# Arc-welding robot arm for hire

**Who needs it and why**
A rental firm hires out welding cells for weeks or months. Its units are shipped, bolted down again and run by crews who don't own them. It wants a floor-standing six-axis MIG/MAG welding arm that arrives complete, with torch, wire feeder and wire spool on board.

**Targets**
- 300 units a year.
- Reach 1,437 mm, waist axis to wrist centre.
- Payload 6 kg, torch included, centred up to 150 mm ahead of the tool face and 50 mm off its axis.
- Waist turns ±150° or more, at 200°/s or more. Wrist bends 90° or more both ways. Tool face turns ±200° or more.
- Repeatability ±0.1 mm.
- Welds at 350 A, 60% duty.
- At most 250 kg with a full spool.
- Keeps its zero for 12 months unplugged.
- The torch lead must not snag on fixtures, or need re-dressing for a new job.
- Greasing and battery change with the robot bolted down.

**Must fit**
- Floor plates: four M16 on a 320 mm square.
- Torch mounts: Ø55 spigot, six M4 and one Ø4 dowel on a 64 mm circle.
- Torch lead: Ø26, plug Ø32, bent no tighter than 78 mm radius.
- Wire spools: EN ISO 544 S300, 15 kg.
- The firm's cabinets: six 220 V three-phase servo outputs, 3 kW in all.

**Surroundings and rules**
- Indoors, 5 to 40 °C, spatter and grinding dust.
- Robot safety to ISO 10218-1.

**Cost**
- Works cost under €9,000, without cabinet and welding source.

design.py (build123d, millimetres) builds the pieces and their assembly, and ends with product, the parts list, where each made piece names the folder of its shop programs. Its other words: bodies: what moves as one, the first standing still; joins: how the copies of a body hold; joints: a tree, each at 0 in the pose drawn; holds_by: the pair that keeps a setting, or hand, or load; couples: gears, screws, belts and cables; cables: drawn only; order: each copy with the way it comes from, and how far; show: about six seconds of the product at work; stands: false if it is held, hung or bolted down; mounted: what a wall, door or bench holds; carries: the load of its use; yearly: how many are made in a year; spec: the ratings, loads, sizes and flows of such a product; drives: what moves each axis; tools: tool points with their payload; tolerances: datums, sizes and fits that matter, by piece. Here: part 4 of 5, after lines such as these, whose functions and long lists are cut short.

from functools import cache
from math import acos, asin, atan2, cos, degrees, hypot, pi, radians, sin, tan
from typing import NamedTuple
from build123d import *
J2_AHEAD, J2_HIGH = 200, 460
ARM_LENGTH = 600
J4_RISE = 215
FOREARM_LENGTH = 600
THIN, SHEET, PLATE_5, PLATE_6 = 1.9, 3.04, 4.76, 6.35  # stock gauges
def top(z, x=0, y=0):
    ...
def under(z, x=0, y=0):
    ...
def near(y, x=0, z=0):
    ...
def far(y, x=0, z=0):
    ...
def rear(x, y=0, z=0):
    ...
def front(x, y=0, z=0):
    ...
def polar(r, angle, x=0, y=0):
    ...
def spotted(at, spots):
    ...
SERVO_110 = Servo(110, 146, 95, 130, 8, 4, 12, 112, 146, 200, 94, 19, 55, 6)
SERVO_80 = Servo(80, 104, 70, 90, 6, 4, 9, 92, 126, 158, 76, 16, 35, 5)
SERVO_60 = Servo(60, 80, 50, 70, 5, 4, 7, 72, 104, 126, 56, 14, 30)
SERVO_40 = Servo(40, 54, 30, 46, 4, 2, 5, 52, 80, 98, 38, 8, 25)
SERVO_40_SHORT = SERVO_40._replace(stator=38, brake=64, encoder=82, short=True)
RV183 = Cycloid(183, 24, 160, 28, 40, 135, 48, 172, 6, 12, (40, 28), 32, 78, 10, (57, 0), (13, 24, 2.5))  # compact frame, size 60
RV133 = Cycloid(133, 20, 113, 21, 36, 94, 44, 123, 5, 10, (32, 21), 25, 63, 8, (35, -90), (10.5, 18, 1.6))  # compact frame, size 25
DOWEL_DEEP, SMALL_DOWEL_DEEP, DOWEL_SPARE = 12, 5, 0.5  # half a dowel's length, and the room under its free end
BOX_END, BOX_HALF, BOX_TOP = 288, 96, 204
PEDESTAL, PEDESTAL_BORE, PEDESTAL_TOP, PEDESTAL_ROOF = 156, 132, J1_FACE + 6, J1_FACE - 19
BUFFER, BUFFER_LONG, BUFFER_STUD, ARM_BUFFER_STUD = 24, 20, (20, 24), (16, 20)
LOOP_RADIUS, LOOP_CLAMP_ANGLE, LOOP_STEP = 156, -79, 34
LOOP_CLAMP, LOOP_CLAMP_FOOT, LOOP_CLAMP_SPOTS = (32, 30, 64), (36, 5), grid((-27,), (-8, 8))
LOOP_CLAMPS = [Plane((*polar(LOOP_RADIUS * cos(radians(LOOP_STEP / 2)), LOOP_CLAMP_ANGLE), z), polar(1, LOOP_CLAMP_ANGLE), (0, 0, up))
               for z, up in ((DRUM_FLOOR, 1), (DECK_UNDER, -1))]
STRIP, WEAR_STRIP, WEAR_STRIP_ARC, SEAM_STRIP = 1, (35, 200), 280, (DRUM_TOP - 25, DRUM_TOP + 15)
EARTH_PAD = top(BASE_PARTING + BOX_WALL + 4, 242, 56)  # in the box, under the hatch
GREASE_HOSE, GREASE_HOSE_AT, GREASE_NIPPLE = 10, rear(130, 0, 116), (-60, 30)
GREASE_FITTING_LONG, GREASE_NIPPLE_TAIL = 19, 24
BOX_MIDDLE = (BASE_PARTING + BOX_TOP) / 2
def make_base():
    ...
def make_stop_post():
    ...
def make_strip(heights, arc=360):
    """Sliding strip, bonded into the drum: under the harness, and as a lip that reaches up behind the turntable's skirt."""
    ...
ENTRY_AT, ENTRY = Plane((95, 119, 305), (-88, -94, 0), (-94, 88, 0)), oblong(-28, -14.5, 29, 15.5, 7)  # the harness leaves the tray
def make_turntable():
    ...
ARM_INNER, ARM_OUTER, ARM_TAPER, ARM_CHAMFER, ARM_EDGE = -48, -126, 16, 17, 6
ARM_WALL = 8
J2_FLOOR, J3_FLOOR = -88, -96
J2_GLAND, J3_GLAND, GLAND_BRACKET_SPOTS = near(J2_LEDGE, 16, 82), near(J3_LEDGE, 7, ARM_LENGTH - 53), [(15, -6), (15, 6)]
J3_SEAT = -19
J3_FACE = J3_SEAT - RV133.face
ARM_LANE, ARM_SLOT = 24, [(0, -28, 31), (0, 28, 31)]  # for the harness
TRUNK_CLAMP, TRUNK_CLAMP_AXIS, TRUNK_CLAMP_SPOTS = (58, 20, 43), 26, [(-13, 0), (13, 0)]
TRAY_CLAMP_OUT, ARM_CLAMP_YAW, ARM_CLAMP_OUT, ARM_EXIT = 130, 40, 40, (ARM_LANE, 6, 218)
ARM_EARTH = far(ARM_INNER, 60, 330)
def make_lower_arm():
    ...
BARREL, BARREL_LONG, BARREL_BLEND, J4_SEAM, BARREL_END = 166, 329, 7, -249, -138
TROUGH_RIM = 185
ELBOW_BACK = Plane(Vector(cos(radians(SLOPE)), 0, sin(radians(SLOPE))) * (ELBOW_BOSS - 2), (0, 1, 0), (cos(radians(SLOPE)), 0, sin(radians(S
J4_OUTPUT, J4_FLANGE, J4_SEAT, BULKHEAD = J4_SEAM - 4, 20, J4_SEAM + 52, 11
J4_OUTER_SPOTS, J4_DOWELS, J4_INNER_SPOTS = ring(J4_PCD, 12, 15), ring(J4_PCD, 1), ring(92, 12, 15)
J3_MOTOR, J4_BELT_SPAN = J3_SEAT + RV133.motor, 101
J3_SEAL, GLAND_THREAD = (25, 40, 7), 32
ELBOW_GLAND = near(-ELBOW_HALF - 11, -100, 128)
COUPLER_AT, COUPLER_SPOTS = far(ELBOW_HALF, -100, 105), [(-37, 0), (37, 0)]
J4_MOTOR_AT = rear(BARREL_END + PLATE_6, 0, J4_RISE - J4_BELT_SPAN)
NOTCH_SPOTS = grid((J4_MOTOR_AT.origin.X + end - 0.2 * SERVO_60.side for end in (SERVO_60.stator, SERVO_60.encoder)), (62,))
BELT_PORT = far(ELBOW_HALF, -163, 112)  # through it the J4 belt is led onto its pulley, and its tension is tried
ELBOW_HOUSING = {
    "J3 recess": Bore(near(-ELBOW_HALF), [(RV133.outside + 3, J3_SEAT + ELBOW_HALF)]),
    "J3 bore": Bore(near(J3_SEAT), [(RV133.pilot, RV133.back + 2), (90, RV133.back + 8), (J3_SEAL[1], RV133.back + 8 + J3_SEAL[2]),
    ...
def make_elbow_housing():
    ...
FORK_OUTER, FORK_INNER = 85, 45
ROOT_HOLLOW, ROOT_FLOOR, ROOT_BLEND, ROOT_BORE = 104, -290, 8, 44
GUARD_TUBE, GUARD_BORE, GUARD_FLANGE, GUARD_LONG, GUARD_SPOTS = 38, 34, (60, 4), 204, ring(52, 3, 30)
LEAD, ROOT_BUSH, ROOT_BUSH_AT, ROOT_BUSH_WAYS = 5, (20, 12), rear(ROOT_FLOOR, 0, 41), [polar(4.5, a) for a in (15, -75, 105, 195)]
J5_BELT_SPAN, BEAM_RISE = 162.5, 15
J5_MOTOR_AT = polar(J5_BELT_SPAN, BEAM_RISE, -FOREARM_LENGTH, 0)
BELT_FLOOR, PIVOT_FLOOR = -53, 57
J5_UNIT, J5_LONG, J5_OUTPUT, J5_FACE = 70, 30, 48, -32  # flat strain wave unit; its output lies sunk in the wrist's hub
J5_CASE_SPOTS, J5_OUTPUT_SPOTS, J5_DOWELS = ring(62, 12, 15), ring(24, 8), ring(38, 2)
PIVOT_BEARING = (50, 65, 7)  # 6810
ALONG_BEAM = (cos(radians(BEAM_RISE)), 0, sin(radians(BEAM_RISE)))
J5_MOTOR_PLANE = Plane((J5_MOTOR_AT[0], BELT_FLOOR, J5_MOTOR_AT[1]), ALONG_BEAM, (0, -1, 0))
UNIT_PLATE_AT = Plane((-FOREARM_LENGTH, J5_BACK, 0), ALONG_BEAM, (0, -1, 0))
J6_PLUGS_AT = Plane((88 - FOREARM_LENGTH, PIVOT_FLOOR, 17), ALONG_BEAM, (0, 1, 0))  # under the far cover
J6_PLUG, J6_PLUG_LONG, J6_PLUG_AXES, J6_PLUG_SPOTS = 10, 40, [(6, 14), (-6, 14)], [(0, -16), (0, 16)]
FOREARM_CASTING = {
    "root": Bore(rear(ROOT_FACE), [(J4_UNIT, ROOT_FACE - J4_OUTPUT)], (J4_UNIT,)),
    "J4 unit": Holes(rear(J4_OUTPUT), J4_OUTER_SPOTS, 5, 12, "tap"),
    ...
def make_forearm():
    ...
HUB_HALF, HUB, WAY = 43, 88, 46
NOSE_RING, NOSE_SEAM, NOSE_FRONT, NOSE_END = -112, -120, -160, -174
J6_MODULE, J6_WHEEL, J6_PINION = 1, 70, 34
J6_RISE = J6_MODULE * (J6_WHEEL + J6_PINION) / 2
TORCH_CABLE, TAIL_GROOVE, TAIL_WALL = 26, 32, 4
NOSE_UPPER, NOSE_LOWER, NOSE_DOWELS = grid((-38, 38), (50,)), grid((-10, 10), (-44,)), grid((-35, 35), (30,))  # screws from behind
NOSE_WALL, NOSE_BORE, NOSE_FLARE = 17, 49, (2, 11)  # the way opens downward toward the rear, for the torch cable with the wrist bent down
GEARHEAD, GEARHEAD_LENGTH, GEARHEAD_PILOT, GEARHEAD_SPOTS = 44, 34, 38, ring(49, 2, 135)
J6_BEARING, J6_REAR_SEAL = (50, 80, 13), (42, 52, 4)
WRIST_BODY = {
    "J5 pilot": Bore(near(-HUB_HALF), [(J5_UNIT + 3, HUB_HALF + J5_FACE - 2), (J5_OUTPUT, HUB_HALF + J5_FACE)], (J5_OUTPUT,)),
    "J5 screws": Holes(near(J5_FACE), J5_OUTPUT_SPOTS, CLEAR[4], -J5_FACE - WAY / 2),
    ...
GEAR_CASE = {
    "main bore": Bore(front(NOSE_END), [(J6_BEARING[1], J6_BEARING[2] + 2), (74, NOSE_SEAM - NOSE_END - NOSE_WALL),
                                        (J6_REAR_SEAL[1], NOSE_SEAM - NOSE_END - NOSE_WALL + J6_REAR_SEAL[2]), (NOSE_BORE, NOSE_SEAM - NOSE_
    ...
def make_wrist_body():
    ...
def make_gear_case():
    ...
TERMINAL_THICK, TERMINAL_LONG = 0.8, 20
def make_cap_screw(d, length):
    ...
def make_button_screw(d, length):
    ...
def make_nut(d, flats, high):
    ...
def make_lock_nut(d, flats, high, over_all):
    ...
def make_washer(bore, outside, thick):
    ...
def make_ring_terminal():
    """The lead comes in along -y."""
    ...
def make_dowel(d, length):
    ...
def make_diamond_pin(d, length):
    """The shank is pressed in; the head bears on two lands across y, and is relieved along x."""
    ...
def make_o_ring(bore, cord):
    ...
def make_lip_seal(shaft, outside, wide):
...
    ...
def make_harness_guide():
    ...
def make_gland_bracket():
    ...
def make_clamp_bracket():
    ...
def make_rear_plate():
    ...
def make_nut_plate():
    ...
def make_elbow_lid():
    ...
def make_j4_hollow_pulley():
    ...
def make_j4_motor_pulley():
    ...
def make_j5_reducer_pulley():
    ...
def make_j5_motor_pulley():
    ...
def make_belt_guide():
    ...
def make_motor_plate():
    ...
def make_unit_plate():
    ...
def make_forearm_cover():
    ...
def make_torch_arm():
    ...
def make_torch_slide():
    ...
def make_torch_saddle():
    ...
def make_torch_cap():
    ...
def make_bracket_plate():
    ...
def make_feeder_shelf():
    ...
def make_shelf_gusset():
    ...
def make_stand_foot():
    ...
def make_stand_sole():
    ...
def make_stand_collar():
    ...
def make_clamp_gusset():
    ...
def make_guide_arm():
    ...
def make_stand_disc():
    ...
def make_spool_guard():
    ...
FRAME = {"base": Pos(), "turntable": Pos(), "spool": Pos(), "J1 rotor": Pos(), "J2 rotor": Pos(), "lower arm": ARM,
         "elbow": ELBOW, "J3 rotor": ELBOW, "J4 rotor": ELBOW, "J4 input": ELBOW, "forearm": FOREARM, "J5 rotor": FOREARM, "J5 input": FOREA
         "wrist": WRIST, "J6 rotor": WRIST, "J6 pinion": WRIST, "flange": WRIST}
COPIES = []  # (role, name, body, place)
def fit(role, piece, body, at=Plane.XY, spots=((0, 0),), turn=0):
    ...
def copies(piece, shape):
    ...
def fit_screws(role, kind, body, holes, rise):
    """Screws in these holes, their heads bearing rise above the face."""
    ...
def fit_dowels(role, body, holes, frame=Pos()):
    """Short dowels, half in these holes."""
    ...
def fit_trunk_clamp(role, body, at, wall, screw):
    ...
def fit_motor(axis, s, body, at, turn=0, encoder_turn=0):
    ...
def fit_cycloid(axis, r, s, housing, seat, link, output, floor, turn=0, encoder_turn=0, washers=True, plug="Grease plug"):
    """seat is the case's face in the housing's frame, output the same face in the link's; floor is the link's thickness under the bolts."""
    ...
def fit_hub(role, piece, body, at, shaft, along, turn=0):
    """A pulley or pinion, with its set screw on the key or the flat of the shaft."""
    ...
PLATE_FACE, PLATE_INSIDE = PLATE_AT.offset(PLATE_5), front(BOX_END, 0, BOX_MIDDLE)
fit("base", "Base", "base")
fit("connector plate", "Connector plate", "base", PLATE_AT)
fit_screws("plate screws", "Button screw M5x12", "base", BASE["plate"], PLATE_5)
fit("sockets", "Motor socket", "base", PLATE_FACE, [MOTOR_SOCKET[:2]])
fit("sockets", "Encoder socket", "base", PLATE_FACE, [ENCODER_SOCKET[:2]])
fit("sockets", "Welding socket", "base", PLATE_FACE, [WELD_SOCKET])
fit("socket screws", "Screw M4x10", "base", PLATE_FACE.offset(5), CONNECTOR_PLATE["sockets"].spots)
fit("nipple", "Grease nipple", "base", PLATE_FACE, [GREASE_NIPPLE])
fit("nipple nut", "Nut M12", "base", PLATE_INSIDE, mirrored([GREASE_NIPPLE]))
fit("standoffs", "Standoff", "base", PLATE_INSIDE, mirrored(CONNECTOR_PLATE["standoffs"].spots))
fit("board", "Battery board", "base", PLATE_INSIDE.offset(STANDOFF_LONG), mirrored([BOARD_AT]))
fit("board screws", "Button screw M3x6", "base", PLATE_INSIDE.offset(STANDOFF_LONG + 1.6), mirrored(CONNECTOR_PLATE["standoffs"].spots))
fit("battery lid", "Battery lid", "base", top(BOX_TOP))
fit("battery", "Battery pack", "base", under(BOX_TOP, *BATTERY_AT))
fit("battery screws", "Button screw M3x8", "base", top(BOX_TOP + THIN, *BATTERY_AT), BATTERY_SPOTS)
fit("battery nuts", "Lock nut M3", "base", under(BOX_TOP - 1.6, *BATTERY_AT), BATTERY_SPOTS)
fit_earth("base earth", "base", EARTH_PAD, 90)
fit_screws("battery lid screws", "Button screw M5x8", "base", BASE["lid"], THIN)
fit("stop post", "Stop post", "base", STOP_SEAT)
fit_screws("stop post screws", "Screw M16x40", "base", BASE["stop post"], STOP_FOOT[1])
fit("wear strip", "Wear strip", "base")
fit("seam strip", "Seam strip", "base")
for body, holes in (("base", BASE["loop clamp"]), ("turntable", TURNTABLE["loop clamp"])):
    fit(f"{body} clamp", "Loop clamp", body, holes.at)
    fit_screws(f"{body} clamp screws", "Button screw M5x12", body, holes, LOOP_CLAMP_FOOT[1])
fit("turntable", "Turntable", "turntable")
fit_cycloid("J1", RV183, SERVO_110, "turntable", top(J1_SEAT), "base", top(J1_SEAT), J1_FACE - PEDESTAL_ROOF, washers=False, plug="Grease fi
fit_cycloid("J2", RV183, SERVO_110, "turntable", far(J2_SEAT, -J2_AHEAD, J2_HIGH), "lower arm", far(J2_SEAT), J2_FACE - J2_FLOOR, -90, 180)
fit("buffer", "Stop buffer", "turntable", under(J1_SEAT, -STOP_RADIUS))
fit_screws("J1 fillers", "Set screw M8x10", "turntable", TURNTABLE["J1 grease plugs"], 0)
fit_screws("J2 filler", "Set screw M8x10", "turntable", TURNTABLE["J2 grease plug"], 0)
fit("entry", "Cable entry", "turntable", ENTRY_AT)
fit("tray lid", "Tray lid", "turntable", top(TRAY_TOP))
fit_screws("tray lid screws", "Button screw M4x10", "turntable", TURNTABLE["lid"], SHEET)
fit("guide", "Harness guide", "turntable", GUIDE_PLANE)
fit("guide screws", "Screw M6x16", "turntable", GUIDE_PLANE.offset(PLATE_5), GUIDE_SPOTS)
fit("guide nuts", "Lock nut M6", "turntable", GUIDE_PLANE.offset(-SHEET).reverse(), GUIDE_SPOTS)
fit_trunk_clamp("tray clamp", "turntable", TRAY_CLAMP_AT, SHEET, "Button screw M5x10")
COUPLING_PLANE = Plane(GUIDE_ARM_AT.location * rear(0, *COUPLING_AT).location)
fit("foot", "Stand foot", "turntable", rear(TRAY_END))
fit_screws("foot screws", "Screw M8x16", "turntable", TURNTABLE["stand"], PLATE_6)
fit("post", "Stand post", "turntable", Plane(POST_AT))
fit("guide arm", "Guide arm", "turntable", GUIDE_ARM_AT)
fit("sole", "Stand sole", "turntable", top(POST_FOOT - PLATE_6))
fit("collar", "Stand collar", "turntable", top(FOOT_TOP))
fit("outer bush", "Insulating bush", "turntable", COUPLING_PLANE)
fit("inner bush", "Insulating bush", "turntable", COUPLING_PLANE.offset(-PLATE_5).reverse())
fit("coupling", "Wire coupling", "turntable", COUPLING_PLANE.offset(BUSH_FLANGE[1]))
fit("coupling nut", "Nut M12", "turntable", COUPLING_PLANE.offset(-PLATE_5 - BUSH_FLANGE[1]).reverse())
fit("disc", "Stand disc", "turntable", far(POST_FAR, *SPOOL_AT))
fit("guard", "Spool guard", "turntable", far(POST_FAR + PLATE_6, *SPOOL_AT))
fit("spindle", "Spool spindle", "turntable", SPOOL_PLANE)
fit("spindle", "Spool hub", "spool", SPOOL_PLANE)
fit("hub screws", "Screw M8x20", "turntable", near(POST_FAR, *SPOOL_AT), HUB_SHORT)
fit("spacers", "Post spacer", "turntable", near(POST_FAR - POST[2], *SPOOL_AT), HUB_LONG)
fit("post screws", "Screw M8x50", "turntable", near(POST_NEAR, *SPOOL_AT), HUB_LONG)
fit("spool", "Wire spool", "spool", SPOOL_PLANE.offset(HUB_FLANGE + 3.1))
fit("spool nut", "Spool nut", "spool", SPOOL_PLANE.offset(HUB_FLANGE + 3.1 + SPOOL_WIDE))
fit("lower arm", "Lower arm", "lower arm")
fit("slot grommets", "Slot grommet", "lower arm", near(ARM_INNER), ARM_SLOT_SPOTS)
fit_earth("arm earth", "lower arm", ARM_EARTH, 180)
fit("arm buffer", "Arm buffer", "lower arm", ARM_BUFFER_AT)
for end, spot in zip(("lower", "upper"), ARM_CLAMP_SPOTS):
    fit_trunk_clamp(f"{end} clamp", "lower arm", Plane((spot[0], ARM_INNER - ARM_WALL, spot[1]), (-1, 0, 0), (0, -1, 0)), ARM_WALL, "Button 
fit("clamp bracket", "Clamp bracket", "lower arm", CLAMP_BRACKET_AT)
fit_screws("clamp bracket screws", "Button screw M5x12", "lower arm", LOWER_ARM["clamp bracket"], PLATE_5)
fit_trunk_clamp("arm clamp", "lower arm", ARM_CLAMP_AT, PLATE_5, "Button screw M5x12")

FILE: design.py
for end, ledge in (("lower", J2_GLAND), ("upper", J3_GLAND)):
    fit(f"{end} bracket", "Gland bracket", "lower arm", ledge)
    fit(f"{end} bracket screws", "Button screw M4x8", "lower arm", ledge.offset(THIN), GLAND_BRACKET_SPOTS)
    fit(f"{end} gland", "Conduit gland M20", "lower arm", Plane(ledge.location * front(-3 * THIN, 0, GLAND_HIGH).location))
    fit(f"{end} gland nut", "Gland nut", "lower arm", Plane(ledge.location * rear(-2 * THIN, 0, GLAND_HIGH).location))

# Elbow, J3 and J4
J4_AT, J4_BELT_AT = rear(J4_OUTPUT, 0, J4_RISE), J4_OUTPUT + J4_SHAFT_END + 10
J4_WHEEL_AT, REAR_PLATE_AT = J4_AT.offset(J4_SHAFT_END - J4_WHEEL_RECESS), rear(BARREL_END, 0, J4_RISE)
fit("elbow", "Elbow housing", "elbow")
fit_cycloid("J3", RV133, SERVO_80, "elbow", far(J3_SEAT), "lower arm", far(J3_SEAT, 0, ARM_LENGTH), J3_FACE - J3_FLOOR, 180)
fit("J4 reducer", "J4 reducer output", "forearm", rear(J4_OUTPUT))
fit("J4 reducer", "J4 reducer case", "elbow", J4_AT)
fit("J4 reducer", "J4 wave generator", "J4 input", J4_AT)
fit_screws("J4 output screws", "Screw M5x30", "forearm", FOREARM_CASTING["J4 unit"], J4_FLANGE)
fit("J4 case screws", "Screw M5x20", "elbow", rear(J4_SEAT + BULKHEAD, 0, J4_RISE), J4_INNER_SPOTS)
fit_dowels("J4 dowel", "forearm", FOREARM_CASTING["J4 dowel slot"])
fit("J4 wheel", "J4 hollow pulley", "J4 input", J4_WHEEL_AT)
fit("J4 wheel screws", "Screw M3x25", "J4 input", J4_WHEEL_AT.offset(J4_WHEEL.length), J4_PULLEY_SPOTS)
fit("J4 belt", "J4 belt", "elbow", rear(J4_BELT_AT, 0, J4_RISE), turn=-90)
fit("rear plate", "Rear plate", "elbow", REAR_PLATE_AT)
fit_screws("rear plate screws", "Screw M5x14", "elbow", ELBOW_HOUSING["rear plate"], PLATE_6)
fit_motor("J4", SERVO_60, "elbow", J4_MOTOR_AT)
fit("nut plate", "Nut plate", "elbow", J4_MOTOR_AT.offset(-2 * PLATE_6))
fit_hub("J4 driver", "J4 motor pulley", "J4 rotor", J4_MOTOR_AT.offset(-J4_DRIVER_AT).reverse(), SERVO_60.shaft, J4_DRIVER.hub_long / 2)
fit("sleeve", "Cable sleeve", "elbow", REAR_PLATE_AT.offset(PLATE_6))
fit("sleeve screws", "Screw M3x10", "elbow", REAR_PLATE_AT.offset(PLATE_6 + SLEEVE_SEAT), SLEEVE_SPOTS)
fit("elbow lid", "Elbow lid", "elbow", top(TROUGH_RIM))
fit_screws("elbow lid screws", "Button screw M4x8", "elbow", ELBOW_HOUSING["lid"], THIN)
fit("grommets", "Grommet", "elbow", top(TROUGH_RIM), NOTCH_SPOTS)
for socket in servo_sockets(SERVO_60)[0]:
    fit("J4 plugs", "Motor plug", "elbow", Plane(J4_MOTOR_AT.location * socket.location))
fit("port plug", "Port plug", "elbow", BELT_PORT)
fit("coupler", "Harness coupler", "elbow", COUPLER_AT)
fit_screws("coupler screws", "Screw M4x12", "elbow", ELBOW_HOUSING["coupler"], 4)
fit("elbow gland", "Conduit gland M32", "elbow", ELBOW_GLAND)
fit_screws("J3 filler", "Set screw M8x10", "elbow", ELBOW_HOUSING["J3 grease plug"], 0)
fit_screws("barrel plug", "Set screw M12x8", "elbow", ELBOW_HOUSING["barrel plug"], -0.5)
fit_screws("web plug", "Set screw M12x8", "elbow", ELBOW_HOUSING["web plug"], -0.5)

# Wire feeder
fit("bracket plate", "Bracket plate", "elbow", ELBOW_BACK)
fit("key grommets", "Blanking grommet", "elbow", ELBOW_BACK.offset(SHEET), KEY_HOLES)
fit("shelf", "Feeder shelf", "elbow", under(SHELF_TOP))
fit("gussets", "Shelf gusset", "elbow", near(SHEET - SHELF_HALF))
fit("gussets", "Clamp gusset", "elbow", near(SHELF_HALF))
fit_trunk_clamp("elbow clamp", "elbow", far(SHELF_HALF, *ELBOW_CLAMP), SHEET, "Button screw M5x10")
fit_screws("bracket screws", "Screw M6x14", "elbow", ELBOW_HOUSING["bracket"], SHEET)
fit_screws("bracket top screws", "Screw M4x12", "elbow", ELBOW_HOUSING["bracket top"], SHEET)
for part in ("base", "frame", "motor", "guard"):
    fit("feeder", f"Feeder {part}", "elbow")
for end, x in zip(("Front", "Rear"), KNOBS):
    fit("feeder", f"{end} pressure knob", "elbow", top(KNOB_SEAT, x))
fit_screws("feeder foot screws", "Screw M5x14", "elbow", FOOT_THREADS, 6)
fit_screws("feeder motor screws", "Screw M6x50", "elbow", MOTOR_THREADS, 40)
fit_screws("feeder guard screws", "Screw M4x12", "elbow", GUARD_THREADS, 4)
for screw in SHROUD_SCREWS:
    fit_screws("shroud screws", "Button screw M4x6", "elbow", screw, 0)
VALVE_PLANE = spotted(ELBOW_BACK.offset(SHEET), [VALVE_AT])[0]
fit("valve", "Gas valve", "elbow", VALVE_PLANE)
fit("valve screws", "Screw M3x6", "elbow", VALVE_PLANE.offset(VALVE_FOOT), VALVE_SPOTS)
fit("torch plug", "Torch plug", "elbow")
fit_screws("frame screws", "Button screw M8x8", "elbow", FRAME_SCREWS, 0)
LUG_AT = Plane(TERMINAL_THREAD.at.location * Rot(0, 0, TERMINAL_TURN))
fit("lug", "Cable lug", "elbow", LUG_AT)
fit("lug washer", "Hard washer M10", "elbow", LUG_AT.offset(LUG_PALM[1]))
fit("lug screw", "Screw M10x16", "elbow", LUG_AT.offset(LUG_PALM[1] + RV133.washer[2]))
fit("lug cap", "Terminal cap", "elbow", LUG_AT)
fit("control plug", "Motor plug", "elbow", CONTROL_SOCKET, turn=90)
fit_screws("feeder screws", "Screw M6x10", "elbow", FEEDER_THREADS, SHEET)

# Forearm and J5
J5_AT, J5_PULLEY_Y = near(J5_FACE, -FOREARM_LENGTH), BELT_FLOOR - J5_PULLEY_AT
fit("forearm", "Forearm", "forearm")
fit("guard tube", "Guard tube", "forearm", rear(ROOT_FLOOR))
fit_screws("guard tube screws", "Screw M3x10", "forearm", FOREARM_CASTING["guard tube"], GUARD_FLANGE[1])
fit("root bush", "Root bush", "forearm", ROOT_BUSH_AT.offset(-ROOT_BUSH[1]))
fit("J5 reducer", "J5 reducer case", "forearm", J5_AT, turn=BEAM_RISE)
fit("J5 reducer", "J5 reducer output", "wrist", near(J5_FACE))
fit("J5 reducer", "J5 wave generator", "J5 input", J5_AT, turn=90)
fit("unit plate", "Unit plate", "forearm", UNIT_PLATE_AT)
fit("J5 case screws", "Button screw M3x10", "forearm", UNIT_PLATE_AT.offset(PLATE_5), J5_CASE_SPOTS)
fit_screws("unit plate screws", "Button screw M5x12", "forearm", FOREARM_CASTING["J5 unit"], PLATE_5)
fit("J5 pin", "Diamond pin 4x10", "wrist", near(J5_FACE).offset(-SMALL_DOWEL_DEEP), WRIST_BODY["J5 pin"].spots)
fit("J5 output screws", "Screw M4x16", "wrist", far(-WAY / 2 - 1.5), J5_OUTPUT_SPOTS)
fit_hub("J5 wheel", "J5 reducer pulley", "J5 input", near(J5_PULLEY_Y, -FOREARM_LENGTH), SERVO_40.shaft, J5_WHEEL.hub_long / 2, 90)
BELT_GUIDE_AT = Plane(near(J5_PULLEY_Y - J5_WHEEL.length, -FOREARM_LENGTH).location * Rot(0, 0, 90))
fit("belt guide", "Belt guide", "J5 input", BELT_GUIDE_AT)
fit("belt guide screws", "Button screw M3x8", "J5 input", BELT_GUIDE_AT.offset(THIN), BELT_GUIDE_SCREWS.spots)
fit_motor("J5", SERVO_40, "forearm", far(BELT_FLOOR, *J5_MOTOR_AT), 180)
fit("motor plate", "Motor plate", "forearm", J5_MOTOR_PLANE)
fit_screws("motor plate screws", "Screw M4x12", "forearm", FOREARM_CASTING["motor plate"], PLATE_5)
fit_hub("J5 driver", "J5 motor pulley", "J5 rotor", near(J5_PULLEY_Y, *J5_MOTOR_AT), SERVO_40.shaft, J5_DRIVER.hub_long / 2, 180)
fit("J5 belt", "J5 belt", "forearm", near(J5_PULLEY_Y - J5_WHEEL.length + J5_WHEEL.face / 2, -FOREARM_LENGTH), turn=BEAM_RISE)
fit("pivot bearing", "Pivot bearing outer", "forearm", far(PIVOT_FLOOR - PIVOT_BEARING[2], -FOREARM_LENGTH))
fit("pivot bearing", "Pivot bearing inner", "wrist", far(PIVOT_FLOOR - PIVOT_BEARING[2]))
fit("pivot", "Pivot", "wrist", far(HUB_HALF))
fit("pivot spacer", "Pivot spacer", "wrist", far(HUB_HALF))
fit("pivot bush", "Pivot bush", "wrist", PIVOT_BUSH_AT)
fit("end cover", "End cover", "wrist", far(WAY / 2))
fit_screws("pivot screws", "Screw M4x25", "wrist", WRIST_BODY["pivot"], PIVOT_LONG)
fit("J6 plugs", "J6 plugs", "forearm", J6_PLUGS_AT)
fit_screws("J6 plug screws", "Button screw M3x8", "forearm", FOREARM_CASTING["J6 plugs"], 2.5)
fit("near cover", "Forearm cover", "forearm", near(-FORK_OUTER))
fit("far cover", "Forearm cover", "forearm", near(FORK_OUTER + THIN))
for side in ("near", "far"):
    fit_screws(f"{side} cover screws", "Button screw M3x8", "forearm", FOREARM_CASTING[f"{side} cover"], THIN)

# Wrist and J6
NOSE, NOSE_FACE, GEARHEAD_AT, MESH = front(NOSE_SEAM), front(NOSE_END), rear(NOSE_SEAM, 0, J6_RISE), 180 / J6_PINION
TORCH = NOSE_FACE.offset(FLANGE_FACE)
fit("wrist", "Wrist body", "wrist")
fit("gear case", "Gear case", "wrist")
fit("nose dowels", "Dowel 4x12", "wrist", NOSE.offset(-6), NOSE_DOWELS)
for row, screw in (("upper", "Screw M4x50"), ("lower", "Screw M4x16")):
    fit_screws(f"{row} nose screws", screw, "wrist", WRIST_BODY[f"{row} seats"], -WRIST_BODY[f"{row} seats"].depth)
fit("J6 reducer", "J6 gearhead case", "wrist", GEARHEAD_AT)
fit("J6 reducer", "J6 gearhead output", "J6 pinion", GEARHEAD_AT, turn=180 - MESH)
fit("J6 reducer", "J6 wave generator", "J6 rotor", GEARHEAD_AT, turn=180)
fit_screws("gearhead screws", "Screw M4x12", "wrist", GEAR_CASE["gearhead"], 6)
fit_motor("J6", SERVO_40_SHORT, "wrist", GEARHEAD_AT.offset(GEARHEAD_LENGTH), 180)
fit_hub("pinion", "J6 pinion", "J6 pinion", front(NOSE_SEAM - PINION_AT, 0, J6_RISE), GEARHEAD_SHAFT, PINION_HUB[1] / 2, MESH)
fit("rear seal", "Lip seal 42", "wrist", rear(NOSE_SEAM - NOSE_WALL))
fit("gear shaft", "Gear shaft", "flange", NOSE)
fit("J6 bearing", "J6 bearing outer", "wrist", NOSE.offset(BEARING_AT))
fit("J6 bearing", "J6 bearing inner", "flange", NOSE.offset(BEARING_AT))
fit("inner shim", "Shim 50", "flange", NOSE.offset(BEARING_AT - SHIM))

fit("outer shim", "Shim 63", "wrist", NOSE.offset(BEARING_AT + J6_BEARING[2]))
fit("retainer", "Bearing retainer", "wrist", NOSE_FACE)
fit("front seal", "Lip seal 58", "wrist", NOSE_FACE.offset(RETAINER_THICK - J6_FRONT_SEAL[2]))
fit_screws("retainer screws", "Screw M3x10", "wrist", GEAR_CASE["retainer"], RETAINER_THICK - 3.5)
fit("flange", "Tool flange", "flange", NOSE_FACE)
fit("flange screws", "Screw M3x25", "flange", TORCH.offset(FLANGE_SPIGOT[1] - 3.5), SHAFT_SPOTS)
fit_dowels("shaft dowel", "flange", GEAR_SHAFT["dowel"], NOSE.location)
for side in ("front", "side"):
    fit_screws(f"{side} plug", "Button screw M8x8", "wrist", GEAR_CASE[f"{side} plug"], 0)

# Torch
fit_dowels("tool dowel", "flange", TOOL_FLANGE["dowel"], NOSE_FACE.location)
for role, holes in (("root dowels", TORCH_ADAPTER["arm dowels"]), ("arm dowels", TORCH_ARM_HOLES["dowels"]),
                    ("saddle dowels", SADDLE_HOLES["dowels"]), ("torch key", SADDLE_HOLES["key"])):
    fit_dowels(role, "flange", holes, TORCH.location)
for role, piece in (("adapter", "Torch adapter"), ("torch arm", "Torch arm"), ("slide", "Torch slide"), ("saddle", "Torch saddle"), ("cap", "Torch cap")):
    fit(role, piece, "flange", TORCH)
for piece in ("Torch body", "Torch nut", "Torch neck", "Nozzle insulator", "Gas nozzle", "Contact tip"):
    fit("torch", piece, "flange", TORCH)
for role, kind, heads in (("adapter screws", "Screw M4x35", TORCH_ADAPTER), ("torch arm screws", "Screw M4x12", TORCH_ARM_HOLES),
                          ("slide screws", "Screw M5x14", TORCH_SLIDE_HOLES), ("cap screws", "Screw M3x20", CAP_HOLES)):
    fit(role, kind, "flange", Plane(TORCH.location * heads["heads"].at.offset(-heads["heads"].depth).location), heads["heads"].spots)


# ---------------------------------------------------------------- Harness
def world(body, point):
    return (FRAME[body] * Pos(*point)).position


def way_of(place, local=(0, 0, 1)):
    return (place * Pos(*local)).position - place.position


def cable(d, finish, bends, most=None):
    """Straight runs between the corners (body, point), joined by arcs of the radius most, or as wide as the runs allow."""
    points = [world(body, p) for body, p in bends]
    runs = [(b - a).normalized() for a, b in zip(points, points[1:])]
    halves = [0, *(radians(come.get_angle(go)) / 2 for come, go in zip(runs, runs[1:])), 0]
    room = [(b - a).length / (tan(one_end) + tan(other) + 0.001) for a, b, one_end, other in zip(points, points[1:], halves, halves[1:])]
    stations = [(bends[0][0], points[0], runs[0])]
    for k, ((body, _), corner, come, go, half) in enumerate(zip(bends[1:], points[1:], runs, runs[1:], halves[1:])):
        radius = min(max(most or 3.6 * d, 0.3 * d / tan(half + 0.001)), *room[k:k + 2])
        lead = radius * tan(half)
        arc = [(corner - come * lead, come), (corner + (go - come).normalized() * radius * (1 / cos(half) - 1), (come + go).normalized()),
               (corner + go * lead, go)] if half > 0.01 else [(corner, go)]
        stations += [(body, p, way) for p, way in (arc if half > 0.6 else arc[::2]) if (p - stations[-1][1]).dot(way) > d / 4 and (p - points[-1]).length > d / 2]
    stations.append((bends[-1][0], points[-1], runs[-1]))
    return {"d": d, "finish": finish, "through": [[body, [round(v, 1) for v in p], [round(v, 3) for v in way]] for body, p, way in stations]}


def on(body, *points):
    return [(body, tuple(p)) for p in points]


def out_of_tray(strand, by):
    return ENTRY_AT.from_local_coords((*ENTRY_WAYS[strand][:2], by))


# The harness, both ways from the cable entry: each corner, and the twist of the run before it. The last corner only gives the heading.
# Between its clamps it lies in a spatter-proof sleeve, which is not drawn
HARNESS_BEND, LOOP_RUN = 60, 184
LOOP_LOW, LOOP_HIGH = (at.offset(LOOP_CLAMP[2] / 2).origin.Z for at in LOOP_CLAMPS)
LOOP_ANGLES = [LOOP_CLAMP_ANGLE + LOOP_STEP * (0.5 - k) for k in range(4)]
# Down through the deck to the upper clamp, round the pedestal as a rolling loop to the lower clamp, and out to the connector box
LOOP = [("turntable", ENTRY_AT.offset(-46).origin, 0), ("turntable", (136, 22, 305), 24), ("turntable", (*polar(154, -28), 238), 40),
        *(("turntable", (*polar(LOOP_RADIUS, angle), z), twist) for angle, z, twist in zip(LOOP_ANGLES, (LOOP_HIGH, LOOP_HIGH, 210, LOOP_RUN), (40, 0, 0, 23))),
        *((body, (*polar(LOOP_RADIUS - 7, -204), z), 0) for body, z in (("turntable", LOOP_RUN), ("base", LOOP_LOW))),
        *(("base", (*polar(LOOP_RADIUS, angle), LOOP_LOW), 0) for angle in LOOP_ANGLES[::-1]), ("base", (142, -48, LOOP_LOW + 3), 0), ("base", (240, -30, 66), 0)]
# To the clamp under the tray's lid, with half a turn of lay through the loop round J2 to the clamp on the arm, through the two clamps inside the arm,
# and through a second loop to the clamp on the elbow
IN_ARM, BY_ELBOW = ARM_INNER - ARM_WALL - TRUNK_CLAMP_AXIS, SHELF_HALF + TRUNK_CLAMP_AXIS
TRUNK = [("turntable", ENTRY_AT.offset(TRAY_CLAMP_OUT + 55).origin, 0), ("turntable", (-92, 365, 320), 36), ("turntable", (-62, 425, 410), 36),
         ("turntable", (5, 365, 495), 36), ("turntable", (45, 245, 540), 37), ("lower arm", ARM_CLAMP_AT.from_local_coords((0, 95, TRUNK_CLAMP_AXIS)), 37),
         ("lower arm", ARM_EXIT, 0), ("lower arm", (ARM_LANE, IN_ARM, ARM_EXIT[2]), 0), ("lower arm", (ARM_LANE, IN_ARM, 444), 0),
         ("lower arm", (ARM_LANE, 14, 444), 0), ("lower arm", (36, 102, 352), -30), ("lower arm", (128, 135, 436), -25),
         ("elbow", (ELBOW_CLAMP[0], BY_ELBOW, -34), -35), ("elbow", (ELBOW_CLAMP[0], BY_ELBOW, 0), 0)]
HUMP = [("forearm", (-321, 0, 41), 0), ("forearm", (-344, 26, 66), 10), ("forearm", (-366, 67, 68), 10), ("forearm", (-396, 67, 54), 10), ("forearm", (-420, 67, 54), 0)]
# Under the far cover the leads of J6 lie as a clock spring, which winds up as the wrist rises: corners (radius, angle), and the way (radius, angle, y) of each into the pivot
SPIRAL_AT, SPIRAL_LEVELS = Plane((-FOREARM_LENGTH, 0, 0), ALONG_BEAM, (0, 1, 0)), (77, 82)
SPIRAL, SPIRAL_ENDS = [(34 - 0.9 * n, 60 + 45 * n) for n in range(10)], [[(14, 129, 69), (9, 147, 65)], [(26, 149, 82), (16, 231, 75)]]


def side_by_side(middle, start, route):
    """The corners of one strand of a bundle, which keeps the place that it has at the start."""
    points = [middle, *(world(body, p) for body, p, _ in route)]
    runs = [(b - a).normalized() for a, b in zip(points, points[1:])]
    aside, bends = start - middle, []
    for (body, _, twist), corner, come, go in zip(route, points[1:], runs, runs[1:]):
        aside = aside.rotate(Axis((0, 0, 0), come), twist)
        aside -= come * (aside.dot(come + go) / come.dot(come + go))
        bends += on(body, (FRAME[body].inverse() * Pos(corner + aside)).position)
    return bends


def bundled(strand, route):
    return side_by_side(ENTRY_AT.origin, out_of_tray(strand, 0), route)


def harness(strand, finish, socket, pin, *rest):
    """One strand from its socket in the base to the cable entry, and on along the rest."""
    start = PLATE_FACE.from_local_coords((socket[0] + pin[0], socket[1] + pin[1], -22 if socket is WELD_SOCKET else -12))
    d = ENTRY_WAYS[strand][2]
    straight = 115 if socket is ENCODER_SOCKET else 2 * d + 6
    return cable(d, finish, [*on("base", start, start - Vector(straight, 0, 0)), *bundled(strand, LOOP)[::-1], *rest], HARNESS_BEND)


def to_elbow(strand, z, *end):
    """With the trunk to the height z behind the elbow, and from there to its end."""
    rise = bundled(strand, TRUNK)
    return rise + on("elbow", (*rise[-1][1][:2], z), *end)


def on_valve(*points):
    return [VALVE_PLANE.from_local_coords(p) for p in points]


def from_coupler(k, out):
    u, v, _ = COUPLER_OUTLETS[k]
    grip = COUPLER_AT.from_local_coords((u, v, COUPLER[2] + CORD_GRIP[1]))
    return on("elbow", grip, (grip.X, out, grip.Z))


def to_j4_plug(k):
    outlet, out = socket_face("J4", k) + Vector(0, *PLUG_OUTLET), (108, 124)[k]
    return from_coupler(2 + k, out) + on("elbow", (outlet.X, out, outlet.Z), outlet)


def through_j4(k):
    """From its grip on the coupler in a slack bow, between sleeve and guard tube, through the root bush, into the hump and the far beam."""
    out, between, angle = 120 + 7 * k, (SLEEVE_BORE + GUARD_TUBE) / 4, 22 + 15 * k
    y, z = polar(between, angle)
    bush = spotted(ROOT_BUSH_AT, ROOT_BUSH_WAYS)[k]
    return [*from_coupler(4 + k, out), *on("elbow", (-95, out, J4_RISE + 8 + 13 * k), (-95, y, J4_RISE + z), (-130, y, J4_RISE + z)),
            *on("forearm", (-190, *polar(between, angle + 22)), (-257, *polar(between, angle + 44)), bush.offset(9).origin),
            *side_by_side(world("forearm", ROOT_BUSH_AT.origin), world("forearm", bush.origin), HUMP)]


def at_j6_plug(k, along):
    return J6_PLUGS_AT.from_local_coords((along, *J6_PLUG_AXES[k]))


def to_j6_plug(k):
    return on("forearm", (-420, (71, 64)[k], 58), (-455, (80, 72)[k], (56, 62)[k]), at_j6_plug(k, J6_PLUG_LONG), at_j6_plug(k, J6_PLUG_LONG / 2))


def into_wrist(k):
    """A flying lead of the J6 motor: from its plug through the spiral and the pivot's bush, and up the far cheek."""
    outlet, x = socket_face("J6", k), PIVOT_BUSH_WAYS[1 - k][0]
    spiral = [SPIRAL_AT.from_local_coords((*polar(r, angle), y)) for r, angle, y in [(*corner, SPIRAL_LEVELS[k]) for corner in SPIRAL] + SPIRAL_ENDS[k]]
    return [*on("forearm", at_j6_plug(k, -J6_PLUG_LONG / 2), at_j6_plug(k, -32), *spiral),
            *on("wrist", (x, 57 + 2 * k, 0), (x, 30, 0), (x, 30, 22), (x + 3, outlet.Y, outlet.Z + 1 - k), outlet)]


def socket_face(axis, k):
    s = {"J1": SERVO_110, "J2": SERVO_110, "J3": SERVO_80, "J4": SERVO_60, "J5": SERVO_40, "J6": SERVO_40_SHORT}[axis]
    _, _, body, place = next(c for c in COPIES if c[0] == f"{axis} motor" and ("case", "encoder")[k] in c[1])
    return (FRAME[body].inverse() * place * servo_sockets(s)[0][k].location).position


POWER, SIGNAL, HOSE, EARTH = "black rubber", "dark grey rubber", "black plastic", "green rubber"
BOARD_SIDE, BOARD_HIGH = BOX_END - STANDOFF_LONG - 1.6, BOX_MIDDLE + BOARD_AT[1]
LUG_WAY = Plane(LUG_AT.location * LUG_BARREL_AT.location).offset(LUG_BARREL[1])
CONTROL_WAY = CONTROL_SOCKET.from_local_coords((0, *PLUG_OUTLET))
GREASE_WAY = spotted(PLATE_FACE, [GREASE_NIPPLE])[0].offset(-GREASE_NIPPLE_TAIL)
WIRE_BEND = COUPLING_PLANE.offset(-80).origin
WIRE_AHEAD, WIRE_ABOVE = WIRE_BEND.X - SPOOL_AT[0], WIRE_BEND.Z - SPOOL_AT[1]
WIRE_OFF = polar(SPOOL_WOUND / 2 + 0.6, degrees(atan2(WIRE_ABOVE, WIRE_AHEAD) - acos(SPOOL_WOUND / 2 / hypot(WIRE_AHEAD, WIRE_ABOVE))), *SPOOL_AT)
# Supply, from the cabinet, which holds the fuses, the six drives and the two-channel stop circuit that cuts them and drops the brakes:
#   220 V three-phase from one drive each, through the motor socket: J1 and J2 6 A (18 A peak) by their own 8 mm cables; J3 4.2 A (13 A), J4 2.8 A (8.5 A),
#     J5 1.1 A (3.3 A) and J6 0.7 A (2.1 A) by the 14 mm power trunk to the harness coupler, and from there by one lead each.
#   Earth: a core in each motor's power cable, which earths the casting that carries it; base and lower arm have leads and screws of their own.
#   24 V, 3 A for the six brakes: one pair in each motor's power cable, switched by its drive.
#   5 V, 1 A and RS-485 for the six encoders, through the encoder socket: J1 and J2 by their own 6 mm cables, J3 to J6 by the 11 mm trunk and the coupler.
#   3.6 V, 0.3 mA from the fused battery pack through the battery board to the encoder socket, and on in each encoder cable.
# From the welding set, through the welding socket:
#   350 A at 60% (271 A rms) by the 19 mm cable (95 mm2: 280 A in the bundle at 40 C) to the lug on the feeder's frame, and on by the torch cable.
#     Feeder, wire, coupling and spool are live, and stand on insulators; the current returns through the work, not the robot.
#   24 V, 4 A by the 6 mm control lead to the socket in the feeder's insulating base, and from there by one lead each to its motor and to the gas valve.
#   Gas by the 6 mm hose to the valve, from there to the feeder's inlet, and on in the torch cable.
CABLES = [
    harness(0, POWER, WELD_SOCKET, (4, 0), *to_elbow(0, 60, LUG_WAY.offset(26).origin, LUG_WAY.origin)),
    harness(1, POWER, MOTOR_SOCKET, (-10, -8), *to_elbow(1, 119, (-20, 62, 119), (-69, 62, 119))),
    harness(2, SIGNAL, ENCODER_SOCKET, (7, -4), *to_elbow(2, 92, (-20, 62, 92), (-69, 62, 92))),
    harness(3, POWER, MOTOR_SOCKET, (-34, -6), *on("turntable", out_of_tray(3, 48), (-45, socket_face("J2", 0).Y, 296), (-45, socket_face("J2", 0).Y, J2_HIGH), socket_face("J2", 0))),
    harness(4, POWER, MOTOR_SOCKET, (-22, -6), *on("turntable", out_of_tray(4, 40), (0, 138, 298), (0, 138, socket_face("J1", 0).Z), socket_face("J1", 0))),
    harness(5, SIGNAL, ENCODER_SOCKET, (-2, 12), *on("turntable", out_of_tray(5, 32), (-70, 128, 300), (-205, 234, 396), (-258, 234, 425), (-258, 234, 446))),
    harness(6, SIGNAL, ENCODER_SOCKET, (8, 12), *on("turntable", out_of_tray(6, 25), (-20, 117, 304), (-20, 140, 450), (0, 140, socket_face("J1", 1).Z), socket_face("J1", 1))),
    harness(7, HOSE, WELD_SOCKET, (-7.5, -6), *to_elbow(7, 22, (128, 100, 66), (53, 92, 144), *on_valve((42, 0, VALVE_PORTS[1]), (VALVE_PORTS[0], 0, VALVE_PORTS[1])))),
    harness(8, SIGNAL, WELD_SOCKET, (-10, 2), *to_elbow(8, 52, (172, 92, 58), CONTROL_WAY - Vector(0, 0, 36), CONTROL_WAY)),
    # From the coupler to the motors of J3 to J6
    *(cable(COUPLER_OUTLETS[k][2], finish, from_coupler(k, 108 + 26 * k) + on("elbow", socket_face("J3", k) + Vector(0, 0, 26), socket_face("J3", k)))
      for k, finish in enumerate((POWER, SIGNAL))),
    *(cable(J4_LEAD, finish, to_j4_plug(k)) for k, finish in enumerate((POWER, SIGNAL))),
    *(cable(LEAD, finish, through_j4(1 - k) + on("forearm", socket_face("J5", k) + Vector(0, 19 + 6 * k, 0), socket_face("J5", k)))
      for k, finish in enumerate((POWER, SIGNAL))),
    *(cable(LEAD, finish, way) for k, finish in enumerate((POWER, SIGNAL)) for way in (through_j4(2 + k) + to_j6_plug(k), into_wrist(k))),
    # Gas from the valve to the feeder's inlet; the leads of the valve and of the feeder's motor, from the control socket's box
    cable(6, HOSE, on("elbow", *on_valve((-VALVE_PORTS[0], 0, VALVE_PORTS[1]), (-43, 0, VALVE_PORTS[1])), GAS_INLET.offset(28).origin, GAS_INLET.origin)),
    cable(4, POWER, on("elbow", (CONTROL_BOX[0], 30, 128), (84, 30, 128), *on_valve((30, 26, 16), (11, 26, 16)))),
    cable(4, POWER, on("elbow", (CONTROL_BOX[1], 30, 128), (248, 30, 128), (248, FEEDER_MOTOR_AT.origin.Y, 128), (248, FEEDER_MOTOR_AT.origin.Y, 145))),

    # Grease, from the nipple to J1's reducer
    cable(GREASE_HOSE, HOSE, on("base", GREASE_WAY.origin, GREASE_WAY.offset(-32).origin, GREASE_HOSE_AT.offset(20).origin, (0, 0, GREASE_HOSE_AT.origin.Z),
                                (0, 0, PEDESTAL_ROOF - GREASE_FITTING_LONG)), 3.1 * GREASE_HOSE),
    # Earth: from the motor socket to the base, and from the coupler to the lower arm
    cable(3.6, EARTH, on("base", (BOX_END + PLATE_5 - 12, 52, 110), (200, 52, 110), (200, 56, 36.8), EARTH_PAD.from_local_coords((-TERMINAL_LONG, 0, 2.8)))),
    cable(3.6, EARTH, [*on("lower arm", ARM_EARTH.from_local_coords((0, -TERMINAL_LONG, 2.8)), (60, ARM_INNER + 2.8, 444)),
                       *bundled(6, TRUNK)[-4:-1], *on("elbow", (88, 60, -34), (88, 52, 106), (-69, 52, 106))], HARNESS_BEND),
    # Battery to board, with slack to lift the lid, and board to the encoder socket
    *(cable(1.8, finish, on("base", (230 - by, BATTERY_AT[1] - 17, 193), (230 - by, -50 - by, 193), (230 - by, -50 - by, BOARD_HIGH),
                            (230 - by, by - 2.5, BOARD_HIGH), (BOARD_SIDE, by - 2.5, BOARD_HIGH))) for by, finish in ((2.5, "red rubber"), (0, POWER))),
    cable(5, SIGNAL, on("base", (BOARD_SIDE, 30, BOARD_HIGH - 15), (BOARD_SIDE - 38, 30, BOARD_HIGH - 15), (BOARD_SIDE - 38, 68, 125), (BOARD_SIDE - 38, 62, 66),
                        (BOX_END + PLATE_5 - 12, 62, 66))),
    # The torch cable, and the welding wire from the spool to the coupling. The free conduit from there to the feeder is plugged in at the welding cell, and left off
    # The torch cable bows in the forearm's channel: that is its slack for raising the wrist. With the wrist down it bows further, through the open fork.
    cable(TORCH_CABLE, POWER, [*on("elbow", (FEEDER_NOSE, 0, WIRE_LINE), (-20, 0, WIRE_LINE), (-95, 0, J4_RISE)),
                               *on("forearm", (-341, 0, 0), (-440, 27, -19), (-534, -17, 39)),
                               *on("wrist", (-12, 5, 8), (-100, 0, 0), (NOSE_END - FLANGE_FACE - 8, 0, 0))], 3.1 * TORCH_CABLE),
    cable(1.2, "copper", on("turntable", (WIRE_OFF[0], COUPLING_PLANE.origin.Y, WIRE_OFF[1]), WIRE_BEND, COUPLING_PLANE.offset(52).origin), 70),
]


# ---------------------------------------------------------------- Assembly
if __name__ == "__main__":
    assembly = Compound(children=[
        *copies("Base", make_base()),  # Base
        *copies("Turntable", make_turntable()),  # Turntable
        *copies("Lower arm", make_lower_arm()),  # Lower arm
        *copies("Elbow housing", make_elbow_housing()),  # Elbow housing
        *copies("Forearm", make_forearm()),  # Forearm
        *copies("Wrist body", make_wrist_body()),  # Wrist body
        *copies("Gear case", make_gear_case()),  # Gear case
        *copies("Connector plate", make_connector_plate()),  # Connector plate
        *copies("Battery lid", make_battery_lid()),  # Battery lid
        *copies("Battery board", make_battery_board()),  # Battery board
        *copies("Tray lid", make_tray_lid()),  # Tray lid
        *copies("Harness guide", make_harness_guide()),  # Harness guide
        *copies("Seal ring", make_seal_ring()),  # Seal ring
        *copies("Gland bracket", make_gland_bracket()),  # Gland bracket
        *copies("Rear plate", make_rear_plate()),  # Rear plate
        *copies("Nut plate", make_nut_plate()),  # Nut plate
        *copies("Cable sleeve", make_cable_sleeve()),  # Cable sleeve
        *copies("Elbow lid", make_elbow_lid()),  # Elbow lid
        *copies("J4 hollow pulley", make_j4_hollow_pulley()),  # J4 hollow pulley
        *copies("J4 motor pulley", make_j4_motor_pulley()),  # J4 motor pulley
        *copies("J5 reducer pulley", make_j5_reducer_pulley()),  # J5 reducer pulley
        *copies("J5 motor pulley", make_j5_motor_pulley()),  # J5 motor pulley
        *copies("Belt guide", make_belt_guide()),  # Belt guide
        *copies("Motor plate", make_motor_plate()),  # Motor plate
        *copies("Pivot", make_pivot()),  # Pivot
        *copies("Forearm cover", make_forearm_cover()),  # Forearm cover
        *copies("J6 pinion", make_j6_pinion()),  # J6 pinion
        *copies("Gear shaft", make_gear_shaft()),  # Gear shaft
        *copies("Bearing retainer", make_bearing_retainer()),  # Bearing retainer
        *copies("Tool flange", make_tool_flange()),  # Tool flange
        *copies("Torch adapter", make_torch_adapter()),  # Torch adapter
        *copies("Torch arm", make_torch_arm()),  # Torch arm
        *copies("Torch slide", make_torch_slide()),  # Torch slide
        *copies("Torch saddle", make_torch_saddle()),  # Torch saddle
        *copies("Torch cap", make_torch_cap()),  # Torch cap
        *copies("Bracket plate", make_bracket_plate()),  # Bracket plate
        *copies("Feeder shelf", make_feeder_shelf()),  # Feeder shelf
        *copies("Shelf gusset", make_shelf_gusset()),  # Shelf gusset
        *copies("Stand foot", make_stand_foot()),  # Stand foot
        *copies("Stand post", make_stand_post()),  # Stand post
        *copies("Guide arm", make_guide_arm()),  # Guide arm
        *copies("Stand disc", make_stand_disc()),  # Stand disc
        *copies("Spool guard", make_spool_guard()),  # Spool guard
        *copies("Stand sole", make_stand_sole()),  # Stand sole
        *copies("Stand collar", make_stand_collar()),  # Stand collar
        *copies("Insulating bush", make_insulating_bush()),  # Insulating bush
        *copies("Stop post", make_stop_post()),  # Stop post
        *copies("Unit plate", make_unit_plate()),  # Unit plate
        *copies("Clamp gusset", make_clamp_gusset()),  # Clamp gusset
        *copies("Clamp bracket", make_clamp_bracket()),  # Clamp bracket
        *copies("Guard tube", make_guard_tube()),  # Guard tube
        *copies("Pivot spacer", make_pivot_spacer()),  # Pivot spacer
        *copies("Motor 110 case", make_motor_case(SERVO_110)),  # Motor 110 case
        *copies("Motor 110 stator", make_motor_stator(SERVO_110)),  # Motor 110 stator
        *copies("Motor 110 rotor", make_motor_rotor(SERVO_110)),  # Motor 110 rotor
        *copies("Motor 110 brake", make_motor_brake(SERVO_110)),  # Motor 110 brake
        *copies("Motor 110 encoder", make_motor_encoder(SERVO_110)),  # Motor 110 encoder
        *copies("Motor 80 case", make_motor_case(SERVO_80)),  # Motor 80 case
        *copies("Motor 80 stator", make_motor_stator(SERVO_80)),  # Motor 80 stator
        *copies("Motor 80 rotor", make_motor_rotor(SERVO_80)),  # Motor 80 rotor
        *copies("Motor 80 brake", make_motor_brake(SERVO_80)),  # Motor 80 brake
        *copies("Motor 80 encoder", make_motor_encoder(SERVO_80)),  # Motor 80 encoder
        *copies("Motor 60 case", make_motor_case(SERVO_60)),  # Motor 60 case
        *copies("Motor 60 stator", make_motor_stator(SERVO_60)),  # Motor 60 stator
        *copies("Motor 60 rotor", make_motor_rotor(SERVO_60)),  # Motor 60 rotor
        *copies("Motor 60 brake", make_motor_brake(SERVO_60)),  # Motor 60 brake
        *copies("Motor 60 encoder", make_motor_encoder(SERVO_60)),  # Motor 60 encoder
        *copies("Motor 40 case", make_motor_case(SERVO_40)),  # Motor 40 case
        *copies("Motor 40 stator", make_motor_stator(SERVO_40)),  # Motor 40 stator
        *copies("Motor 40 rotor", make_motor_rotor(SERVO_40)),  # Motor 40 rotor
        *copies("Motor 40 brake", make_motor_brake(SERVO_40)),  # Motor 40 brake
        *copies("Motor 40 encoder", make_motor_encoder(SERVO_40)),  # Motor 40 encoder
        *copies("Motor 40 short case", make_motor_case(SERVO_40_SHORT)),  # Motor 40 short case
        *copies("Motor 40 short stator", make_motor_stator(SERVO_40_SHORT)),  # Motor 40 short stator
        *copies("Motor 40 short rotor", make_motor_rotor(SERVO_40_SHORT)),  # Motor 40 short rotor
        *copies("Motor 40 short brake", make_motor_brake(SERVO_40_SHORT)),  # Motor 40 short brake
        *copies("Motor 40 short encoder", make_motor_encoder(SERVO_40_SHORT)),  # Motor 40 short encoder
        *copies("J1 reducer case", make_cycloid_case(RV183)),  # J1 reducer case
        *copies("J1 reducer carrier", make_cycloid_carrier(RV183)),  # J1 reducer carrier
        *copies("J1 input gear", make_input_gear(RV183, SERVO_110)),  # J1 input gear
        *copies("J2 reducer case", make_cycloid_case(RV183)),  # J2 reducer case
        *copies("J2 reducer carrier", make_cycloid_carrier(RV183)),  # J2 reducer carrier
        *copies("J2 input gear", make_input_gear(RV183, SERVO_110)),  # J2 input gear
        *copies("J3 reducer case", make_cycloid_case(RV133)),  # J3 reducer case
        *copies("J3 reducer carrier", make_cycloid_carrier(RV133)),  # J3 reducer carrier
        *copies("J3 input gear", make_input_gear(RV133, SERVO_80)),  # J3 input gear
        *copies("J4 reducer case", make_j4_case()),  # J4 reducer case
        *copies("J4 reducer output", make_j4_output()),  # J4 reducer output
        *copies("J4 wave generator", make_j4_wave_generator()),  # J4 wave generator
        *copies("J5 reducer case", make_j5_case()),  # J5 reducer case
        *copies("J5 reducer output", make_j5_output()),  # J5 reducer output
        *copies("J5 wave generator", make_j5_wave_generator()),  # J5 wave generator
        *copies("J6 gearhead case", make_gearhead_case()),  # J6 gearhead case
        *copies("J6 gearhead output", make_gearhead_output()),  # J6 gearhead output
        *copies("J6 wave generator", make_gearhead_input()),  # J6 wave generator
        *copies("J6 bearing inner", make_bearing_ring(*J6_BEARING, inner=True)),  # J6 bearing inner
        *copies("J6 bearing outer", make_bearing_ring(*J6_BEARING, inner=False)),  # J6 bearing outer
        *copies("Pivot bearing inner", make_bearing_ring(*PIVOT_BEARING, inner=True)),  # Pivot bearing inner
        *copies("Pivot bearing outer", make_bearing_ring(*PIVOT_BEARING, inner=False)),  # Pivot bearing outer
        *copies("J4 belt", make_belt(J4_WHEEL, J4_DRIVER, J4_BELT_SPAN)),  # J4 belt
        *copies("J5 belt", make_belt(J5_WHEEL, J5_DRIVER, J5_BELT_SPAN)),  # J5 belt
        *copies("Lip seal 32", make_lip_seal(*INPUT_SEAL)),  # Lip seal 32
        *copies("Lip seal 25", make_lip_seal(*J3_SEAL)),  # Lip seal 25
        *copies("Lip seal 42", make_lip_seal(*J6_REAR_SEAL)),  # Lip seal 42
        *copies("Lip seal 58", make_lip_seal(*J6_FRONT_SEAL)),  # Lip seal 58
        *copies("Pilot O-ring 183", make_o_ring(RV183.pilot - 2 * GROOVE_DEEP, CORD)),  # Pilot O-ring 183
        *copies("Pilot O-ring 133", make_o_ring(RV133.pilot - 2 * GROOVE_DEEP, CORD)),  # Pilot O-ring 133
        *copies("Face O-ring", make_o_ring(FACE_SEAL, CORD)),  # Face O-ring
        *copies("Grease plug", make_grease_plug()),  # Grease plug
        *copies("Stop buffer", make_buffer(*BUFFER_STUD)),  # Stop buffer
        *copies("Conduit gland M32", make_gland(GLAND_THREAD, 46, 34)),  # Conduit gland M32
        *copies("Conduit gland M20", make_gland(20, 24, 20)),  # Conduit gland M20
        *copies("Gland nut", make_nut(20, 24, 5)),  # Gland nut
        *copies("Grommet", make_grommet()),  # Grommet
        *copies("Cable entry", make_cable_entry()),  # Cable entry
        *copies("Motor socket", make_socket(MOTOR_SOCKET[2])),  # Motor socket
        *copies("Encoder socket", make_socket(ENCODER_SOCKET[2])),  # Encoder socket
        *copies("Welding socket", make_weld_socket()),  # Welding socket
        *copies("Standoff", make_standoff()),  # Standoff
        *copies("Lock nut M3", make_lock_nut(3, 5.5, 2.4, 4)),  # Lock nut M3
        *copies("Lock nut M6", make_lock_nut(6, 10, 5.2, 7)),  # Lock nut M6
        *copies("Hard washer M12", make_washer(*RV183.washer)),  # Hard washer M12
        *copies("Shim 50", make_washer(*INNER_SHIM, SHIM)),  # Shim 50
        *copies("Shim 63", make_washer(*OUTER_SHIM, SHIM)),  # Shim 63
        *copies("Nut M12", make_nut(12, 18, 6)),  # Nut M12
        *copies("Nozzle insulator", make_torch_end(INSULATOR)),  # Nozzle insulator
        *copies("Gas nozzle", make_torch_end(GAS_NOZZLE)),  # Gas nozzle
        *copies("Contact tip", make_torch_end(CONTACT_TIP)),  # Contact tip
        *copies("Wire spool", make_spool()),  # Wire spool
        *copies("Front pressure knob", make_feeder_knob(45)),  # Front pressure knob
        *copies("Rear pressure knob", make_feeder_knob(42)),  # Rear pressure knob
        *copies("Harness coupler", make_harness_coupler()),  # Harness coupler
        *copies("Battery pack", make_battery_pack()),  # Battery pack
        *copies("Feeder base", make_feeder_base()),  # Feeder base
        *copies("Feeder frame", make_feeder_frame()),  # Feeder frame
        *copies("Feeder motor", make_feeder_motor()),  # Feeder motor
        *copies("Feeder guard", make_feeder_guard()),  # Feeder guard
        *copies("Torch plug", make_torch_plug()),  # Torch plug
        *copies("Torch body", make_torch_body()),  # Torch body
        *copies("Torch nut", make_torch_nut()),  # Torch nut
        *copies("Torch neck", make_torch_neck()),  # Torch neck
        *copies("Spool spindle", make_spool_spindle()),  # Spool spindle
        *copies("Spool hub", make_spool_hub()),  # Spool hub
        *copies("Spool nut", make_spool_nut()),  # Spool nut
        *copies("Post spacer", make_post_spacer()),  # Post spacer
        *copies("Wire coupling", make_wire_coupling()),  # Wire coupling
        *copies("Gas valve", make_gas_valve()),  # Gas valve
        *copies("Ring terminal", make_ring_terminal()),  # Ring terminal
        *copies("Slot grommet", make_slot_grommet()),  # Slot grommet
        *copies("Loop clamp", make_loop_clamp()),  # Loop clamp
        *copies("Trunk clamp", make_trunk_clamp()),  # Trunk clamp
        *copies("Wear strip", make_strip(WEAR_STRIP, WEAR_STRIP_ARC)),  # Wear strip
        *copies("Seam strip", make_strip(SEAM_STRIP)),  # Seam strip
        *copies("Arm buffer", make_buffer(*ARM_BUFFER_STUD)),  # Arm buffer
        *copies("Port plug", make_port_plug()),  # Port plug
        *copies("Motor plug", make_motor_plug()),  # Motor plug
        *copies("J6 plugs", make_j6_plugs()),  # J6 plugs
        *copies("Grease fitting", make_grease_fitting()),  # Grease fitting
        *copies("Grease nipple", make_grease_nipple()),  # Grease nipple
        *copies("Blanking grommet", make_blanking_grommet()),  # Blanking grommet
        *copies("Root bush", make_lead_bush(*ROOT_BUSH, ROOT_BUSH_WAYS)),  # Root bush
        *copies("Pivot bush", make_lead_bush(*PIVOT_BUSH, PIVOT_BUSH_WAYS)),  # Pivot bush
        *copies("End cover", make_end_cover()),  # End cover
        *copies("Cable lug", make_cable_lug()),  # Cable lug
        *copies("Terminal cap", make_terminal_cap()),  # Terminal cap
        *copies("Hard washer M10", make_washer(*RV133.washer)),  # Hard washer M10
        *copies("Sealing washer M5", make_washer(*SEAL_WASHER[5])),  # Sealing washer M5
        *copies("Sealing washer M6", make_washer(*SEAL_WASHER[6])),  # Sealing washer M6
        *copies("Button screw M3x6", make_button_screw(3, 6)),  # Button screw M3x6
        *copies("Button screw M3x8", make_button_screw(3, 8)),  # Button screw M3x8
        *copies("Button screw M3x10", make_button_screw(3, 10)),  # Button screw M3x10
        *copies("Button screw M4x6", make_button_screw(4, 6)),  # Button screw M4x6
        *copies("Button screw M4x8", make_button_screw(4, 8)),  # Button screw M4x8
        *copies("Button screw M4x10", make_button_screw(4, 10)),  # Button screw M4x10
        *copies("Button screw M5x8", make_button_screw(5, 8)),  # Button screw M5x8
        *copies("Button screw M5x10", make_button_screw(5, 10)),  # Button screw M5x10
        *copies("Button screw M5x12", make_button_screw(5, 12)),  # Button screw M5x12
        *copies("Button screw M5x16", make_button_screw(5, 16)),  # Button screw M5x16
        *copies("Button screw M8x8", make_button_screw(8, 8)),  # Button screw M8x8
        *copies("Diamond pin 4x10", make_diamond_pin(4, 10)),  # Diamond pin 4x10
        *copies("Dowel 3x10", make_dowel(3, 10)),  # Dowel 3x10
        *copies("Dowel 4x10", make_dowel(4, 10)),  # Dowel 4x10
        *copies("Dowel 4x12", make_dowel(4, 12)),  # Dowel 4x12
        *copies("Dowel 8x24", make_dowel(8, 24)),  # Dowel 8x24
        *copies("Dowel 10x24", make_dowel(10, 24)),  # Dowel 10x24
        *copies("Screw M3x6", make_cap_screw(3, 6)),  # Screw M3x6
        *copies("Screw M3x10", make_cap_screw(3, 10)),  # Screw M3x10
        *copies("Screw M3x20", make_cap_screw(3, 20)),  # Screw M3x20
        *copies("Screw M3x25", make_cap_screw(3, 25)),  # Screw M3x25
        *copies("Screw M4x10", make_cap_screw(4, 10)),  # Screw M4x10
        *copies("Screw M4x12", make_cap_screw(4, 12)),  # Screw M4x12
        *copies("Screw M4x16", make_cap_screw(4, 16)),  # Screw M4x16
        *copies("Screw M4x25", make_cap_screw(4, 25)),  # Screw M4x25
        *copies("Screw M4x35", make_cap_screw(4, 35)),  # Screw M4x35
        *copies("Screw M4x50", make_cap_screw(4, 50)),  # Screw M4x50
        *copies("Screw M5x14", make_cap_screw(5, 14)),  # Screw M5x14
        *copies("Screw M5x20", make_cap_screw(5, 20)),  # Screw M5x20
        *copies("Screw M5x30", make_cap_screw(5, 30)),  # Screw M5x30
        *copies("Screw M5x35", make_cap_screw(5, 35)),  # Screw M5x35
        *copies("Screw M5x70", make_cap_screw(5, 70)),  # Screw M5x70
        *copies("Screw M6x10", make_cap_screw(6, 10)),  # Screw M6x10
        *copies("Screw M6x14", make_cap_screw(6, 14)),  # Screw M6x14
        *copies("Screw M6x16", make_cap_screw(6, 16)),  # Screw M6x16
        *copies("Screw M6x20", make_cap_screw(6, 20)),  # Screw M6x20
        *copies("Screw M6x40", make_cap_screw(6, 40)),  # Screw M6x40
        *copies("Screw M6x50", make_cap_screw(6, 50)),  # Screw M6x50
        *copies("Screw M6x70", make_cap_screw(6, 70)),  # Screw M6x70
        *copies("Screw M8x16", make_cap_screw(8, 16)),  # Screw M8x16
        *copies("Screw M8x20", make_cap_screw(8, 20)),  # Screw M8x20
        *copies("Screw M8x25", make_cap_screw(8, 25)),  # Screw M8x25
